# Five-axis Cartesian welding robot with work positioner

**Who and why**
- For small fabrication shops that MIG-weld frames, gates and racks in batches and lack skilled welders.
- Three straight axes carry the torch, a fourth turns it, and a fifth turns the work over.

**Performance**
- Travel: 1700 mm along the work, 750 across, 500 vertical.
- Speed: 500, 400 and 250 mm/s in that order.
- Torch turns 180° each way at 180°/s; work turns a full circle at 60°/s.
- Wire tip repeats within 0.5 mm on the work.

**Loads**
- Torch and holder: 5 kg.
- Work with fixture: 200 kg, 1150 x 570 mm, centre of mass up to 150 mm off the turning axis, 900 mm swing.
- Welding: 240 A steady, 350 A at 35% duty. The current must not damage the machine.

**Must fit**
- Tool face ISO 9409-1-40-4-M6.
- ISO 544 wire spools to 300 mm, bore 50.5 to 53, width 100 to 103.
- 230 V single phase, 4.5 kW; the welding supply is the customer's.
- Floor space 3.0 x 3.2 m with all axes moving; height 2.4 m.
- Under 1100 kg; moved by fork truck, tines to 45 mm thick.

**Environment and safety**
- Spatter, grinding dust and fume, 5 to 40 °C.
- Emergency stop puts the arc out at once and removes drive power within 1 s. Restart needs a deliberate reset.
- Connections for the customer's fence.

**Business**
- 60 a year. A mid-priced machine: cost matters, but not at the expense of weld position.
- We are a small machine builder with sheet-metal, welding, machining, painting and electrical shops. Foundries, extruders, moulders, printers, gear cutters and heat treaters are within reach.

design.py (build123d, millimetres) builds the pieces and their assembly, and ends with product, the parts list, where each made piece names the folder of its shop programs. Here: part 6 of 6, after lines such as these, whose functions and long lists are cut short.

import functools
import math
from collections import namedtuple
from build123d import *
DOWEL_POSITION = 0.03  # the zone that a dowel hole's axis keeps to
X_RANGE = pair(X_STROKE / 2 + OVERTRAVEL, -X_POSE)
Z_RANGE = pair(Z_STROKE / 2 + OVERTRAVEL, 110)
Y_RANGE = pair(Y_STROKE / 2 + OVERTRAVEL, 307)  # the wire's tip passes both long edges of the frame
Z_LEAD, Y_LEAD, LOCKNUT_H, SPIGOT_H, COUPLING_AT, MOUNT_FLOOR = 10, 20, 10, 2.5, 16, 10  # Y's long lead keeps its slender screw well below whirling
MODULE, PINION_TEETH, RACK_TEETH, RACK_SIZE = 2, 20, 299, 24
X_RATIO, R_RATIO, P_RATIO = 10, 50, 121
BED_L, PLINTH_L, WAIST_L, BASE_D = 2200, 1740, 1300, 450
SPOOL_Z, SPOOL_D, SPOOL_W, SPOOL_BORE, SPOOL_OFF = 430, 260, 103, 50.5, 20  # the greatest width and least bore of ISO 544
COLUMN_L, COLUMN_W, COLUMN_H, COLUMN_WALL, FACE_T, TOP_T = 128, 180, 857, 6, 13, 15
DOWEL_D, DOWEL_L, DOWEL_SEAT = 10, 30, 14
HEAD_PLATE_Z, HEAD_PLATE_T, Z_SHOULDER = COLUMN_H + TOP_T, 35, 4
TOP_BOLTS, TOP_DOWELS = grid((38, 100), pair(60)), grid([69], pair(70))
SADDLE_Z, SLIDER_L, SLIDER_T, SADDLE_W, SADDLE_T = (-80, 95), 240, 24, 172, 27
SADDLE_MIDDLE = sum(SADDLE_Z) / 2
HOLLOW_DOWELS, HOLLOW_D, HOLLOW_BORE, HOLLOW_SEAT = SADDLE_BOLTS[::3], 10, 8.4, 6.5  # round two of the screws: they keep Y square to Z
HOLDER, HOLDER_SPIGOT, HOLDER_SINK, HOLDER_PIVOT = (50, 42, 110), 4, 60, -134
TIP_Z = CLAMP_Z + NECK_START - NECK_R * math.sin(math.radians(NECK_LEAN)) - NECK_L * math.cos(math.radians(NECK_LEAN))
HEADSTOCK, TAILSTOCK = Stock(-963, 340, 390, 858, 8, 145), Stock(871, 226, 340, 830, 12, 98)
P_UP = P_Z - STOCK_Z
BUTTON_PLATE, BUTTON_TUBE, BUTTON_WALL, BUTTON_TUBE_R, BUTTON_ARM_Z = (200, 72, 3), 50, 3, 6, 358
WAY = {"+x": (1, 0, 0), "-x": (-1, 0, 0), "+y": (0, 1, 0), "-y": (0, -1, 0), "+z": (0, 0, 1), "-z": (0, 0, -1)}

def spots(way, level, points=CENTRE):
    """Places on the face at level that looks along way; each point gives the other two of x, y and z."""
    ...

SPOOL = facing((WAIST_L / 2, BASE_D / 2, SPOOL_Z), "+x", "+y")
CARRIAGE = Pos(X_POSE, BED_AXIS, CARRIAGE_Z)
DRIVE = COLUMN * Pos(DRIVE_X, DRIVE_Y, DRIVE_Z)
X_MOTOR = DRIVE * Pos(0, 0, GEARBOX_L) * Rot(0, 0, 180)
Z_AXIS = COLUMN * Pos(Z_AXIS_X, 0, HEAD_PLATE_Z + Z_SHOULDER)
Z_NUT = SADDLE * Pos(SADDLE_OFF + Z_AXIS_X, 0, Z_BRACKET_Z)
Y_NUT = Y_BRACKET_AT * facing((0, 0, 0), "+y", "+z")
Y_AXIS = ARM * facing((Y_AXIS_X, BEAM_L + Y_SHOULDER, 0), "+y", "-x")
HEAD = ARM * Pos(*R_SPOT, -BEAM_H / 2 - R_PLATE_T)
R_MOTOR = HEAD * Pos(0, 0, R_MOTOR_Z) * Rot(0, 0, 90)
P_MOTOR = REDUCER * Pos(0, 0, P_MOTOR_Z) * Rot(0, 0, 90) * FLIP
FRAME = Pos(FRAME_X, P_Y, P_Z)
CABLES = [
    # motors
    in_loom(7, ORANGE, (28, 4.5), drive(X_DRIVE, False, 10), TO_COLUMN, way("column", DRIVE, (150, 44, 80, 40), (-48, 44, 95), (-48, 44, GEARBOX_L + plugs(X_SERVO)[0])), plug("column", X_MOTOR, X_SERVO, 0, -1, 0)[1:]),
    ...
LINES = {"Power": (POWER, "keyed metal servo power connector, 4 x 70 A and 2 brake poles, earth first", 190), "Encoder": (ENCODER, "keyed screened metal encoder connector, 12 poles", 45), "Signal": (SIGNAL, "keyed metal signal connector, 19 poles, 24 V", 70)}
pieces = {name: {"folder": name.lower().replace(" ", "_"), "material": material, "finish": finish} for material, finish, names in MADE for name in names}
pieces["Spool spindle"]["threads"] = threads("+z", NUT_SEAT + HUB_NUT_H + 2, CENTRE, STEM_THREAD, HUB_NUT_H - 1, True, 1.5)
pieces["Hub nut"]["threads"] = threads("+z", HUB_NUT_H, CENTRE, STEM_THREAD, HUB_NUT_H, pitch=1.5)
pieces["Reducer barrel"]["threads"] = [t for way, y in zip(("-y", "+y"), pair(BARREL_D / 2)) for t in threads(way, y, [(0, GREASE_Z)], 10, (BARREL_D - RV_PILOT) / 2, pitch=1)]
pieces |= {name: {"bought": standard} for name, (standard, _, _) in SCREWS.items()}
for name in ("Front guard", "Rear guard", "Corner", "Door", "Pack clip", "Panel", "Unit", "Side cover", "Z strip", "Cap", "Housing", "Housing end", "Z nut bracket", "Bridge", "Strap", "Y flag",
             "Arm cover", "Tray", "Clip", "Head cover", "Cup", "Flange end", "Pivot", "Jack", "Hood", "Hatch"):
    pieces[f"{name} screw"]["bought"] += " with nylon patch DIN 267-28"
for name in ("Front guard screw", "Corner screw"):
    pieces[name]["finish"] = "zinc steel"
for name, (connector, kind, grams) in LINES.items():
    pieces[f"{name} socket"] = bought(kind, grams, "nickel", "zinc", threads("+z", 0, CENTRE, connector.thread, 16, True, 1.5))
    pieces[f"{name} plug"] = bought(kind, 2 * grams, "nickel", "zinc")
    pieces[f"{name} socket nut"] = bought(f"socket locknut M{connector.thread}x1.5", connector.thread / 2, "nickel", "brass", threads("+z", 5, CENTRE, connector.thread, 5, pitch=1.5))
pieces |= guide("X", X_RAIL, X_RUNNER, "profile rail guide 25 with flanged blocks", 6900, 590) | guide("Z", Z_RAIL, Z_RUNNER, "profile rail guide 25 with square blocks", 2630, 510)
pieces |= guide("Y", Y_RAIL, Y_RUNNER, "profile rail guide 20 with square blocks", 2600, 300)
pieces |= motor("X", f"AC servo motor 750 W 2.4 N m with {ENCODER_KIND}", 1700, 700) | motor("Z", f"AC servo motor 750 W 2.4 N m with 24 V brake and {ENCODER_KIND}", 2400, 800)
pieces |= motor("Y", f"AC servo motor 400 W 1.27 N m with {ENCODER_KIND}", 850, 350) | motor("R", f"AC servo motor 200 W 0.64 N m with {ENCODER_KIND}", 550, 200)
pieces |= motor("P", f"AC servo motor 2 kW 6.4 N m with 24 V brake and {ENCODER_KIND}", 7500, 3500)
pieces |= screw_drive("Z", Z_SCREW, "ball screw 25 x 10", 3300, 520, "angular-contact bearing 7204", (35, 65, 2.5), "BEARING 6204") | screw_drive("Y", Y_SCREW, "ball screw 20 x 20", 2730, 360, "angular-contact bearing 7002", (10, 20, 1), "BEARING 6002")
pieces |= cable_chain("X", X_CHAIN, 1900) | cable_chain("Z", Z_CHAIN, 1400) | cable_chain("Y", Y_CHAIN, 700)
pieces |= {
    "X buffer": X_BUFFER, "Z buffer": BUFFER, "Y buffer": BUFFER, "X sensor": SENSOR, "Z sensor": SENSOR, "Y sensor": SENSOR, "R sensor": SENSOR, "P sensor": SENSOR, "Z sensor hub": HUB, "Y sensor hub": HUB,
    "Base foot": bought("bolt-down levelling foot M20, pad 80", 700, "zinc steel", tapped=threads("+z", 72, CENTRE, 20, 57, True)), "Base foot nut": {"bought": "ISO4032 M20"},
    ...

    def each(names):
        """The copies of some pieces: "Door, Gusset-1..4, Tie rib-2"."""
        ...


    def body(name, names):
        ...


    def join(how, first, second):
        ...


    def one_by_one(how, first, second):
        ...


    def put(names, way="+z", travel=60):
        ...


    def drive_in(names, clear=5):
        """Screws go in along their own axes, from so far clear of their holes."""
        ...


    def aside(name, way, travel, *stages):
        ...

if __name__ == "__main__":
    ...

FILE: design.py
    def screw_drive_steps(axis, way):
        return (put(f"{axis} thrust inner-1, {axis} thrust outer-1", way, 90) + put(f"{axis} thrust inner-2, {axis} thrust outer-2", way, 90) + put(f"{axis} shim", way) + put(f"{axis} locknut", way) + put(f"{axis} motor mount", way, 90)
                + put(f"{axis} coupling", way, 90) + put(f"{axis} motor, {axis} rotor", way) + drive_in(f"{axis} motor screw"))

    def hood_steps(name, way, travel):
        return aside(name, way, travel, put(f"{name} rim"), put(f"{name} wrap", way), put(f"{name} face", way, 300))

    CLIPPED = "Breaker, Contactor, Safety relay, Drive breaker, P drive breaker, Control breaker, Terminal row"
    base_steps = [
        put("Foot bar"), put("Base front"), put("Panel boss", "+y"), put("Base floor", "+y"), put("Plinth end"), put("Spool waist, Inlet waist", "+y"), put("Bed end"), put("Bed rib"), put("Base back", "+y"),
        put("Bed plate"), put("X stop"), put("Rail pad"), put("Rack bar, Guard bar"), put("Base foot", "-z", 70), put("Base foot nut"),
        put("Large gland, Medium gland, Small gland, Reset button", "-x"), [{"put": each("Large gland nut, Medium gland nut, Small gland nut, Reset button nut"), "path": [(200, 0, 0), (0, BASE_D, 0)]}],
        put("Conduit post", "+x"), [{"put": each("Conduit post screw"), "path": [(-200, 0, 0), (0, BASE_D, 0)]}], drive_in("Conduit set screw"),
        aside("drive panel", "+y", 450, put("Drive panel"), put("Servo drive, P servo drive, Mains filter, Power supply, Earth lug-1", "+y"), drive_in("Unit screw-1..14, Earth screw")),
        aside("control panel", "+y", 450, put("Control panel"), put("Motion controller, DIN rail, Standoff", "+y"), drive_in("Unit screw-15..18"), put("Interface board", "+y"), drive_in("Board screw"),
              put(CLIPPED, "+y")),
        drive_in("Panel screw"), put("Isolator", "-x", 70), drive_in("Isolator screw"), put("Loom grommet, Bed grommet", "+z", 25),
        aside("fan door", "+y", 60, put("Door-1"), put("Door gasket-1, Fan", "-y"), put("Filter grille-1, Filter mat-1", "+y"), drive_in("Fan screw")),
        aside("filter door", "+y", 60, put("Door-2"), put("Door gasket-2", "-y"), put("Filter grille-2, Filter mat-2", "+y"), drive_in("Filter screw"), put("Filter nut", "-y")), drive_in("Door screw"),
        put("Pack bracket", "+y"), drive_in("Pack bracket screw"), put("Pack clip"), drive_in("Pack clip screw"),
        put("X rail"), drive_in("X rail screw"), put("Rack"), drive_in("Rack screw"), put("X sensor"), drive_in("X sensor screw"), put("X buffer-1", "+x", 20), put("X buffer-2", "-x", 20),
        put("Rear guard", "+z", 160), drive_in("Rear guard screw"), put("X block-3..4", "+x", 500), put("X block-1..2", "-x", 1600),
        aside("carriage", "+z", 100, put("Carriage"), put("X flag", "-z"), drive_in("X flag screw"), put("Column dowel")), drive_in("X block screw")]
    column_steps = [
        aside("column", "+z", 80, put("Column shell"), put("Column rib", "-x", 120), put("Column face", "-x"), put("Column foot", "-z"), put("Column top"), put("Drive ledge", "+y"), put("Z stop post")),
        drive_in("Column screw"), put("Z side cover", "-x"), drive_in("Side cover screw"), put("Z rail", "-x"), drive_in("Z rail screw"), put("Z block-1, Z block-3", "+z", 650), put("Z block-2, Z block-4", "+z", 550),
        put("Z buffer-1"), put("Column grommet", "+y", 20), put("Z sensor", "+y"), drive_in("Z sensor screw"),
        aside("z screw", "+z", 900, put("Z ball screw, Z ball nut"), put("Z nut bracket", "+z", 700), drive_in("Z nut screw"), put("Z float inner, Z float outer", "-z")),
        put("Top dowel"), aside("z bearing plate", "+z", 120, put("Z bearing plate"), put("Z buffer-2", "-z")), drive_in("Top screw"), screw_drive_steps("Z", "+z"),
        put("Saddle", "-x"), drive_in("Z block screw, Z nut bracket screw"), put("Hollow dowel", "-x"), put("Z cover strip", "-x"), drive_in("Z strip screw"),
        aside("x drive", "+y", 200, put("Drive plate"), put("Gearbox, Gearbox input, Gearbox output"), drive_in("Gearbox screw"), put("Pinion", "-z"), drive_in("Pinion set screw"), put("Pinion guard", "-z"), drive_in("Pinion guard screw"), put("X motor, X rotor"),
              drive_in("X motor screw"), put("Z sensor hub, Earth lug-2"), drive_in("Z hub screw, Column earth screw")),
        put("Ledge washer"), drive_in("Ledge screw"), put("X chain, X chain bracket", "+y", 150), drive_in("X chain screw, X bracket screw"),
        aside("drive housing", "+z", 450, put("Housing front"), put("Housing roof", "+y"), put("Housing back", "+y"), put("Clinch nut-13..18", "+x", 5), put("Housing grommet", "-y", 20)), drive_in("Housing screw"),
        put("Housing end", "-x"), drive_in("Housing end screw")]
    torch_steps = [
        put("Torch holder"), put("Holder dowel"), put("Torch link-1", "-x"), put("Torch clamp", "+x"), put("Torch link-2", "+x"), drive_in("Pivot screw"),
        put("Torch sleeve"), put("Torch", "-z", 90), drive_in("Pinch screw")]
    head_steps = [
        put("Head floor"), put("R bearing inner-1, R bearing outer-1"), put("R bearing inner-2, R bearing outer-2"), put("R spindle", "+z", 80), put("R locknut", "-z"), put("R shim"), put("Gear housing"),
        put("Flexspline"), drive_in("Cup screw"), put("Circular spline"), drive_in("Spline screw"),
        aside("r motor", "+z", 40, put("R motor, R rotor"), put("R motor flange", "-z"), put("Wave generator", "-z"), drive_in("Wave set screw")), drive_in("R motor screw"),
        put("R sensor", "-z"), drive_in("R sensor screw"), put("Flange key", "+x", 10), aside("flange", "-z", 40, put("Torch flange"), put("Mark spacer", "+y"), drive_in("Home mark")),
        put("Flange end washer", "-z"), drive_in("Flange end screw", 20), drive_in("Flange set screw"), aside("torch", "-z", 40, *torch_steps), drive_in("Flange screw", HOLDER_SINK)]
    arm_steps = [
        put("Beam"), put("Y rail", "+x"), drive_in("Y rail screw"), put("Y block-1..2", "+y", 350), put("Y block-3..4", "+y", 200),
        aside("y screw", "+x", 80, put("Y ball screw, Y ball nut"), put("Y nut bracket", "+y", 320), drive_in("Y nut screw"), put("Y float inner, Y float outer", "-y")),
        put("Beam dowel-1..2", "-y"), put("Beam dowel-3..4", "+y"),
        aside("nose", "-y", 100, put("Nose block"), put("Head dowel", "-z"), put("Y stop post", "+y"), drive_in("Y post screw"), put("Y buffer-1..2", "+y")), drive_in("Nose screw"),
        aside("tail", "+y", 80, put("Y bearing plate"), put("Y buffer-3..4", "-y")), drive_in("Tail screw"),
        screw_drive_steps("Y", "+y"), put("Slider", "+x"), drive_in("Y block screw, Y nut bracket screw"), put("Arm cover", "+x"), drive_in("Arm cover screw"),
        put("Chain tray, Y sensor hub, Earth lug-3", "-x"), drive_in("Tray screw, Y hub screw, Arm earth screw"), drive_in("Post stud"), put("Hose post"), put("Hose clip"), drive_in("Clip screw"),
        aside("head", "-z", 170, *head_steps), drive_in("Head screw"), aside("head cover", "-y", 200, put("Head cover"), put("Head lid")), drive_in("Head cover screw"),
        aside("feeder", "+z", 40, put("Feeder shelf"), put("Feeder insulator"), put("Insulator washer"), drive_in("Insulator screw"), put("Wire feeder"), put("Feeder washer", "-z"), drive_in("Feeder screw")), drive_in("Shelf screw")]
    finishing_steps = [
        aside("arm", "-x", 150, *arm_steps), drive_in("Slider screw"), put("Chain tab", "+y", 60), put("Z flag"), drive_in("Z flag screw"), put("Y sensor"), drive_in("Y sensor screw"),
        put("Loom strap", "-z", 150), drive_in("Strap screw"), [{"put": each("Cable tie"), "in_place": "tied"}],
        put("Z chain bracket", "+y", 150), drive_in("Z bracket screw"), put("Z chain", "+z", 450), drive_in("Z chain screw"), put("Y chain", "-x", 100), drive_in("Y chain screw"),
        aside("bridge", "+z", 60, put("Chain bridge"), put("Y flag, Y chain bracket", "-z"), drive_in("Y flag screw, Y bracket screw")), drive_in("Bridge screw"),
        aside("cap", "+z", 300, put("Cap"), put("Cap side", "-x"), put("Cap lid")), drive_in("Cap screw"),
        aside("left end guard", "-x", 60, put("End guard-1"), put("Clinch nut-1..3", "+y", 5), put("Clinch nut-7..9", "-y", 5)),
        aside("right end guard", "+x", 60, put("End guard-2"), put("Clinch nut-4..6", "+y", 5), put("Clinch nut-10..12", "-y", 5)),
        put("Front guard", "-y"), drive_in("Front guard screw, Corner screw"),
        put("Spool spindle", "+x"), drive_in("Spindle screw"), put("Reel, Wire coil", "+x", 130), put("Drag washer", "+x"), put("Drag cup", "+x"), put("Drag spring", "+x"), put("Hub nut", "+x"), put("Hub lock screw", "+y", 30),
        put("Floor anchor", "+z", 35)]
    positioner_steps = [
        aside("floor tie", "-y", 100, put("Floor tie"), put("Tie pad", "-z", 90), put("Tie rib", "-z", 90), put("Tie lug-1, Tie lug-3", "-y"), put("Tie lug-2, Tie lug-4", "+y"), put("Tie foot", "-z", 130), put("Tie foot nut")),
        put("Sole shim"),
        aside("headstock", "+z", 40, put("Headstock sole"), put("Headstock face"), put("Headstock front, Headstock back"), put("Headstock end", "-x"), put("Headstock top"), put("Gusset-1..4"),
              put("Button arm", "-y"), put("Button post"), put("Button bracket")),
        aside("tailstock", "+z", 40, put("Tailstock sole"), put("Tailstock face"), put("Tailstock side"), put("Tailstock end", "+x"), put("Tailstock top"), put("Gusset-5..8")),
        drive_in("Jack screw"), *[put(", ".join(each("Sole washer")[side::2])) + drive_in(", ".join(each("Sole screw")[side::2])) for side in (0, 1)],
        put("Lifting eye"), [{"put": each("Button grommet"), "path": [(0, HEADSTOCK.width / 2, 0), (0, 0, P_UP - BUTTON_ARM_Z), (HEADSTOCK.length, 0, 0)]}],
        put("Sensor grommet", "+x", 20), put("Reducer barrel", "+x"), drive_in("Barrel screw", 50), put("Grease plug-1", "-z", 20), put("Grease plug-2", "+z", 20),
        aside("reducer", "+x", 60, put("Reducer case, Reducer output"), put("Reducer seal", "-x", 20)), drive_in("Reducer screw", 35), put("P sensor", "+x"), drive_in("P sensor screw"),
        aside("p motor", "-x", 430, put("P motor, P rotor"), put("Motor seal, Reducer input", "+x"), drive_in("Input set screw")), drive_in("P motor screw"),
        put("Headstock terminals, Earth lug-4", "-x"), drive_in("Terminal screw, Head earth screw"),
        aside("tail shaft", "-x", 310, put("Tail shaft"), put("Tail bearing, Tail bearing insert", "+x", 300), drive_in("Insert set screw"), put("Bearing insulator", "+x", 300)),
        put("Tail bearing bush", "-x"), put("Tail bearing washer", "-x"), drive_in("Tail bearing screw", 45), put("Faceplate insulator", "+x"),
        aside("head faceplate", "+x", 100, put("Faceplate-1"), put("Frame lug-1..2", "+x"), put("Lug web-1..2", "+x"), put("P flag", "-x"), drive_in("P flag screw")),
        aside("tail faceplate", "-x", 30, put("Faceplate-2"), put("Frame lug-3..4", "-x"), put("Lug web-3..4", "-x")),
        put("Output bush", "+x", 125), put("Output washer", "+x", 125), put("Faceplate washer", "-x", 125), drive_in("Output screw, Faceplate screw", 125),
        aside("frame", "+z", 200, put("Frame side"), put("Frame end"), put("Frame pad", "-z")), drive_in("Frame screw", 110),
        put("Brush insulator", "+x"), put("Brush base washer", "+x"), drive_in("Brush base screw"), put("Return disc", "+x"), drive_in("Return disc screw"), put("Brush holder, Brush", "+x", 80), drive_in("Brush screw"),
        hood_steps("Motor hood", "-x", 80), hood_steps("Brush hood", "+x", 90), drive_in("Hood screw"), put("Lead grommet", "-z", 20),
        aside("front sockets", "-y", 40, put("Socket hatch"), put("Socket", "-y"), put("Socket nut", "+y")),
        aside("rear sockets", "+y", 40, put("Drive hatch"), *[put(f"{name} socket, {name} plug", "+y") + put(f"{name} socket nut", "-y") for name in LINES]),
        put("Tail hatch-1", "-y"), put("Tail hatch-2", "+y"), put("End hatch", "+x"), drive_in("Hatch screw"),
        put("Button box, Button box lid, Start button, Emergency stop, Stop button"), drive_in("Button box screw")]

    def hinge(name, carrier, datum, way, moves=None, **more):
        return {"name": name, "type": "hinge", "on": carrier, "moves": moves or name, "at": tuple(datum.position), "axis": WAY[way], **more}

    def slide(name, carrier, moves, datum, way, span, **more):
        return {"name": name, "type": "slide", "on": carrier, "moves": moves, "at": tuple(datum.position), "axis": WAY[way], "range": span, **more}

    def dowelled(face, d, way, level, points):
        """Dowel holes, H7 and closely placed: from the face that seats, and from each other."""
        axes = [tuple(at.position) for at in spots(way, level, points)]
        return {"general": "ISO 2768-mK", "datums": [face, *axes], "features": [{"at": at, "d": d, "size": "H7", "position": DOWEL_POSITION} for at in axes]}

    product = {
        "name": "Five-axis Cartesian welding robot with flip positioner",
        "yearly": 60,
        "pieces": pieces,
        "bodies": {
            "base": [],
            "column": body("column", "X block, Carriage, X flag, Column dowel, Top dowel, Column foot, Column shell, Column face, Column rib, Column top, Drive ledge, Z stop post, Z buffer, Z rail, Z bearing plate, "
                           "Z thrust outer, Z float outer, Z motor mount, Z motor, Z side cover, Z cover strip, Cap, Cap side, Cap lid, Z sensor, Drive plate, Gearbox, X motor, Z sensor hub, Housing front, Housing back, "
                           "Housing roof, Housing end, X chain, Z chain, Pinion guard, Column grommet, Housing grommet, Earth lug-2, Ledge washer, Z shim, Clinch nut-13..18"),
            "saddle": body("saddle", "Z block, Saddle, Z nut bracket, Z ball nut, Slider, Y block, Y nut bracket, Y ball nut, Chain bridge, Y flag, Chain tab, Z flag, Z chain bracket, Y chain bracket, Hollow dowel, Loom strap, Cable tie"),
            "arm": body("arm", "Beam, Beam dowel, Head dowel, Y rail, Nose block, Y bearing plate, Y stop post, Y buffer, Y thrust outer, Y float outer, Y motor mount, Y motor, Arm cover, Chain tray, Y chain, Y sensor, Y sensor hub, Hose post, "
                        "Feeder shelf, Feeder insulator, Insulator washer, Feeder washer, Wire feeder, Head floor, R bearing outer, Gear housing, Circular spline, R motor flange, R motor, R sensor, Head cover, Head lid, Earth lug-3, Y shim, R shim, Hose clip"),
            "torch": body("torch", "R bearing inner, R spindle, R locknut, Flexspline, Flange key, Torch flange, Torch holder, Torch link, Torch clamp, Torch sleeve, Torch, Mark spacer, Flange end washer, Holder dowel"),
            "frame": body("frame", "Reducer output, Faceplate, Frame lug, Lug web, P flag, Frame side, Frame end, Frame pad, Tail shaft, Tail bearing insert, Return disc, Faceplate insulator, Output bush, Output washer, Faceplate washer"),
            "x pinion": body("x pinion", "Pinion, Gearbox output"),
            "x rotor": body("x rotor", "X rotor, Gearbox input"),
            "z screw": body("z screw", "Z ball screw, Z thrust inner, Z float inner, Z locknut, Z coupling, Z rotor"),
            "y screw": body("y screw", "Y ball screw, Y thrust inner, Y float inner, Y locknut, Y coupling, Y rotor"),
            "r rotor": body("r rotor", "R rotor, Wave generator"),
            "p rotor": body("p rotor", "P rotor, Reducer input"),
            "reel": body("reel", "Reel, Wire coil"),
        },
        "joins": [  # plate and tube are MAG welded, covers TIG stitched
            *join("weld", "Foot bar, Plinth end, Bed end, Spool waist, Inlet waist, Base floor, Bed rib, Bed plate", "Base front, Base back"), *join("weld", "Panel boss", "Base front"),
            *join("weld", "Rail pad, Rack bar, Guard bar, X stop", "Bed plate"), *join("weld", "Column rib, Column face, Column foot, Column top, Drive ledge", "Column shell"),
            *join("weld", "Column foot, Column top", "Column face"), *join("weld", "Z stop post", "Column foot"), *join("weld", "Cap lid, Cap side", "Cap"), *join("weld", "Cap side", "Cap lid"), *join("weld", "Head lid", "Head cover"),
            *join("weld", "Housing roof", "Housing front, Housing back"), *join("weld", "Tie rib, Tie pad, Tie lug", "Floor tie"), *join("weld", "Base floor", "Plinth end"),
            *join("weld", "Button arm", "Headstock front, Button post"), *join("weld", "Button bracket", "Button post"),
            *join("weld", "Headstock face, Headstock end, Headstock front, Headstock back", "Headstock sole, Headstock top"), *join("weld", "Headstock face, Headstock end", "Headstock front, Headstock back"),
            *join("weld", "Tailstock face, Tailstock end, Tailstock side", "Tailstock sole, Tailstock top"), *join("weld", "Tailstock face, Tailstock end", "Tailstock side"),
            *join("weld", "Gusset-1..2", "Headstock front, Headstock sole"), *join("weld", "Gusset-3..4", "Headstock back, Headstock sole"),
            *join("weld", "Gusset-5..6", "Tailstock side-1, Tailstock sole"), *join("weld", "Gusset-7..8", "Tailstock side-2, Tailstock sole"),
            *join("weld", "Motor hood rim, Motor hood face", "Motor hood wrap"), *join("weld", "Brush hood rim, Brush hood face", "Brush hood wrap"),
            *join("weld", "Frame lug-1..2, Lug web-1..2", "Faceplate-1"), *join("weld", "Frame lug-3..4, Lug web-3..4", "Faceplate-2"), *one_by_one("weld", "Lug web", "Frame lug"),
            *join("weld", "Frame side", "Frame end"), *one_by_one("weld", "Frame pad", "Frame end"),
            *join("press", "Clinch nut-1..3, Clinch nut-7..9", "End guard-1"), *join("press", "Clinch nut-4..6, Clinch nut-10..12", "End guard-2"),
            *join("press", "Clinch nut-13..15", "Housing front"), *join("press", "Clinch nut-16..18", "Housing back"),
            *join("press", "Column dowel", "Carriage"), *join("press", "Top dowel", "Column top"), *join("press", "Hollow dowel", "Saddle"),  # all dowels: m6 in H7, a tap fit, drawn at nominal size
            *join("press", "Beam dowel", "Beam"), *join("press", "Head dowel", "Nose block"), *join("press", "Holder dowel", "Torch holder"), *join("tie", "Cable tie", "Loom strap"),
            *join("press", "Z float inner", "Z ball screw"), *join("press", "Y float inner", "Y ball screw"),  # on the k5 journals that the screws are sold with, drawn at nominal size
            *join("clamp", "Z coupling", "Z ball screw, Z rotor"), *join("clamp", "Y coupling", "Y ball screw, Y rotor"), *join("clamp", "Gearbox input", "X rotor"),
            *join("clamp", "Torch clamp, Torch", "Torch sleeve"), *join("snap", CLIPPED, "DIN rail"),
        ],
        "joints": [
            slide("x", "base", "column", CARRIAGE, "+x", X_RANGE, after={"z": 300}), slide("z", "column", "saddle", Z_NUT, "+z", Z_RANGE, after={"y": 300}), slide("y", "saddle", "arm", Y_NUT, "+y", Y_RANGE),
            hinge("r", "arm", HEAD, "+z", "torch", range=(-180, 180)), hinge("p", "base", FRAME, "+x", "frame", range=(-180, 180), after={"z": 350}),
            hinge("x pinion", "column", DRIVE, "+z"), hinge("x rotor", "column", X_MOTOR, "+z"), hinge("z screw", "column", Z_AXIS, "+z"), hinge("y screw", "arm", Y_AXIS, "+y"),
            hinge("r rotor", "arm", R_MOTOR, "+z"), hinge("p rotor", "base", P_MOTOR, "+x"), hinge("reel", "base", SPOOL * Pos(0, 0, SPOOL_OFF + SPOOL_W / 2), "+x", holds_by=["Drag washer-1", "Reel-1"]),
        ],
        "stops": [{"joint": joint, "at": at, "between": [buffer, struck]} for joint, span, buffers, struck in (
            ("x", X_RANGE, ("X buffer-1", "X buffer-2"), "Carriage-1"), ("z", Z_RANGE, ("Z buffer-1", "Z buffer-2"), "Saddle-1"), ("y", Y_RANGE, ("Y buffer-3", "Y buffer-1"), "Slider-1")) for at, buffer in zip(span, buffers)],
        "couples": [
            {"follows": "x pinion", "drive": "x", "ratio": -360 / (math.pi * MODULE * PINION_TEETH), "between": ["Pinion-1", "Rack-1"]},
            {"follows": "x rotor", "drive": "x pinion", "ratio": X_RATIO, "between": ["Gearbox input-1", "Gearbox output-1"], "unit": True},
            {"follows": "z screw", "drive": "z", "ratio": -360 / Z_LEAD, "between": ["Z ball screw-1", "Z ball nut-1"], "unit": True},
            {"follows": "y screw", "drive": "y", "ratio": 360 / Y_LEAD, "between": ["Y ball screw-1", "Y ball nut-1"], "unit": True},
            {"follows": "r rotor", "drive": "r", "ratio": -R_RATIO, "between": ["Wave generator-1", "Flexspline-1"], "unit": True},
            {"follows": "p rotor", "drive": "p", "ratio": P_RATIO, "between": ["Reducer input-1", "Reducer output-1"], "unit": True},
        ],
        "drives": [
            {"joint": "x", "by": ["X motor-1", "X rotor-1"], "rated": 1100, "peak": 3000, "speed": 500},  # 2.4 N m x 10 x 0.94 on a radius of 20
            {"joint": "z", "by": ["Z motor-1", "Z rotor-1"], "rated": 1350, "peak": 4000, "speed": 250, "brake": True},  # 2.4 N m on a lead of 10, at 90%
            {"joint": "y", "by": ["Y motor-1", "Y rotor-1"], "rated": 350, "peak": 1050, "speed": 400},  # 1.27 N m on a lead of 20, at 90%
            {"joint": "r", "by": ["R motor-1", "R rotor-1"], "rated": 21, "peak": 44, "speed": 180},  # the strain-wave set's ratings
            {"joint": "p", "by": ["P motor-1", "P rotor-1"], "rated": 410, "peak": 1020, "speed": 60, "brake": True},  # the reducer's ratings
        ],
        "tolerances": {
            "Saddle": dowelled((0, SADDLE_W / 2 - 2, SADDLE_MIDDLE), HOLLOW_D, "+x", HOLLOW_SEAT / 2, HOLLOW_DOWELS),
            "Slider": dowelled((SLIDER_T, 0, SADDLE_Z[1] - 2), HOLLOW_D, "+x", SLIDER_T - HOLLOW_SEAT / 2, HOLLOW_DOWELS),
            "Column top": dowelled((FACE_T, 0, TOP_T), DOWEL_D, "+z", TOP_T / 2, TOP_DOWELS),
            "Z bearing plate": dowelled((FACE_T, 0, 0), DOWEL_D, "+z", HEAD_PLATE_T / 2, TOP_DOWELS),
            # Each pair is lined up and screwed tight first; the second piece's dowel holes are then drilled and reamed through those of the first
            "together": [["Nose block", "Beam"], ["Y bearing plate", "Beam"], ["Head floor", "Nose block"], ["Column foot", "Carriage"]],
        },
        "tools": [{"on": "Torch-1", "at": tuple((HEAD * Pos(0, 0, TIP_Z)).position), "payload_kg": 5}],
        "carries": [{"on": each("Frame side"), "newtons": 2000}],
        # Supply rails
        #   230 V 25 A: mains cable, isolator, breaker, filter, two contactors in series, terminal row, then a breaker for each servo drive (C10 on 1.0 mm2, C16 on 2.5 for P).
        #   230 V 6 A, from the filter ahead of the contactors: the control breaker, to the 24 V supply and the drives' control inputs, which stay alive in a stop.
        #   24 V 10 A: switch-mode supply, to the controller, the safety relay and the interface board, whose fuse guards the fan, the sensors and the relays.
        #   24 V safe rail: from the board through the safety relay's instant contact, for the arc-start relay and the controller's stop input.
        #   24 V stop rail, 2 A: from the board through a delayed contact, for both brakes.
        #   Welding current, 240 A steady and 350 A at 35% duty: from the welding supply through the 70 mm2 lead in the free pack, feeder and torch hose; back through frame, pad, lug, tail faceplate, tail shaft,
        #   return disc, both brushes and the 70 mm2 return lead. The faces between these are machined and masked, or zinc plated. The frame is insulated from the reducer, and the tail bearing from its pedestal.
        #   The welding supply also drives the feeder's motor and gas valve, by the control cable; current, voltage and wire speed are set on it.
        # X, Z, Y and R motors: a 750 W drive each (14 A peak), power cable 4 x 1.0 and screened encoder cable through the chains.
        # P motor: the 2 kW drive (33 A peak), 4 x 2.5 in the hose to the 70 A power connector; its encoder has a screened cable and connector of its own.
        # The encoders count turns without power, so the home sensors only serve when an axis is first set up; Z's is at the top.
        # Z and P brakes: relays K1 and K2 of the board, 0.5 and 0.9 A, with 30 V suppressors for a fast drop, by the Z brake cable and the hose. Arc start, gas test and wire inch: K3 to K5, by the welder's and the feeder's cables.
        # Sensors: X by their own leads, Z through the column's hub, Y and R through the arm's hub, P through the headstock's terminals, each to an input of the board. Fan: the board's fan terminal.
        # Earth: from the mains cable to the drive panel's lug and the terminal row, and from there by wires of their own to the lugs on column, arm and headstock.
        # Start and stop buttons: inputs of the board, by the positioner's signal cable. The emergency stop's two channels go by the same cable to the safety relay.
        # Stop category 1: the safe rail drops at once, the arc goes out, and the controller brakes all axes and sets the brakes; 0.5 s later the relay opens the drives' safe-torque-off loop, both contactors and the stop rail.
        # Only the reset button re-arms it, in series with both contactors' mirror contacts; the program then waits for the start button.
        # The headstock's front sockets take the teach pendant and the door switch of the user's fence, in series with the emergency stop.
        "cables": CABLES,
        "stands": False, "mounted": each("Floor anchor, Base foot, Tie lug"),  # base and positioner are bolted to the same slab
        "order": sum(base_steps + column_steps + positioner_steps + finishing_steps, []),
        "show": [
            {"move": {"x": -900}, "seconds": 1.8, "light": True}, {"move": {"r": 90}, "seconds": 0.5}, {"move": {"y": 570}, "seconds": 1.4}, {"move": {"z": 350, "x": -400, "r": 0}, "seconds": 1.4},
            {"move": {"p": 180, "y": 0, "x": 0}, "seconds": 3}, {"move": {"z": 20}, "seconds": 1.3},
        ],
        "spec": {"grams": 950000, "volts": 230, "watts": 4500},
    }
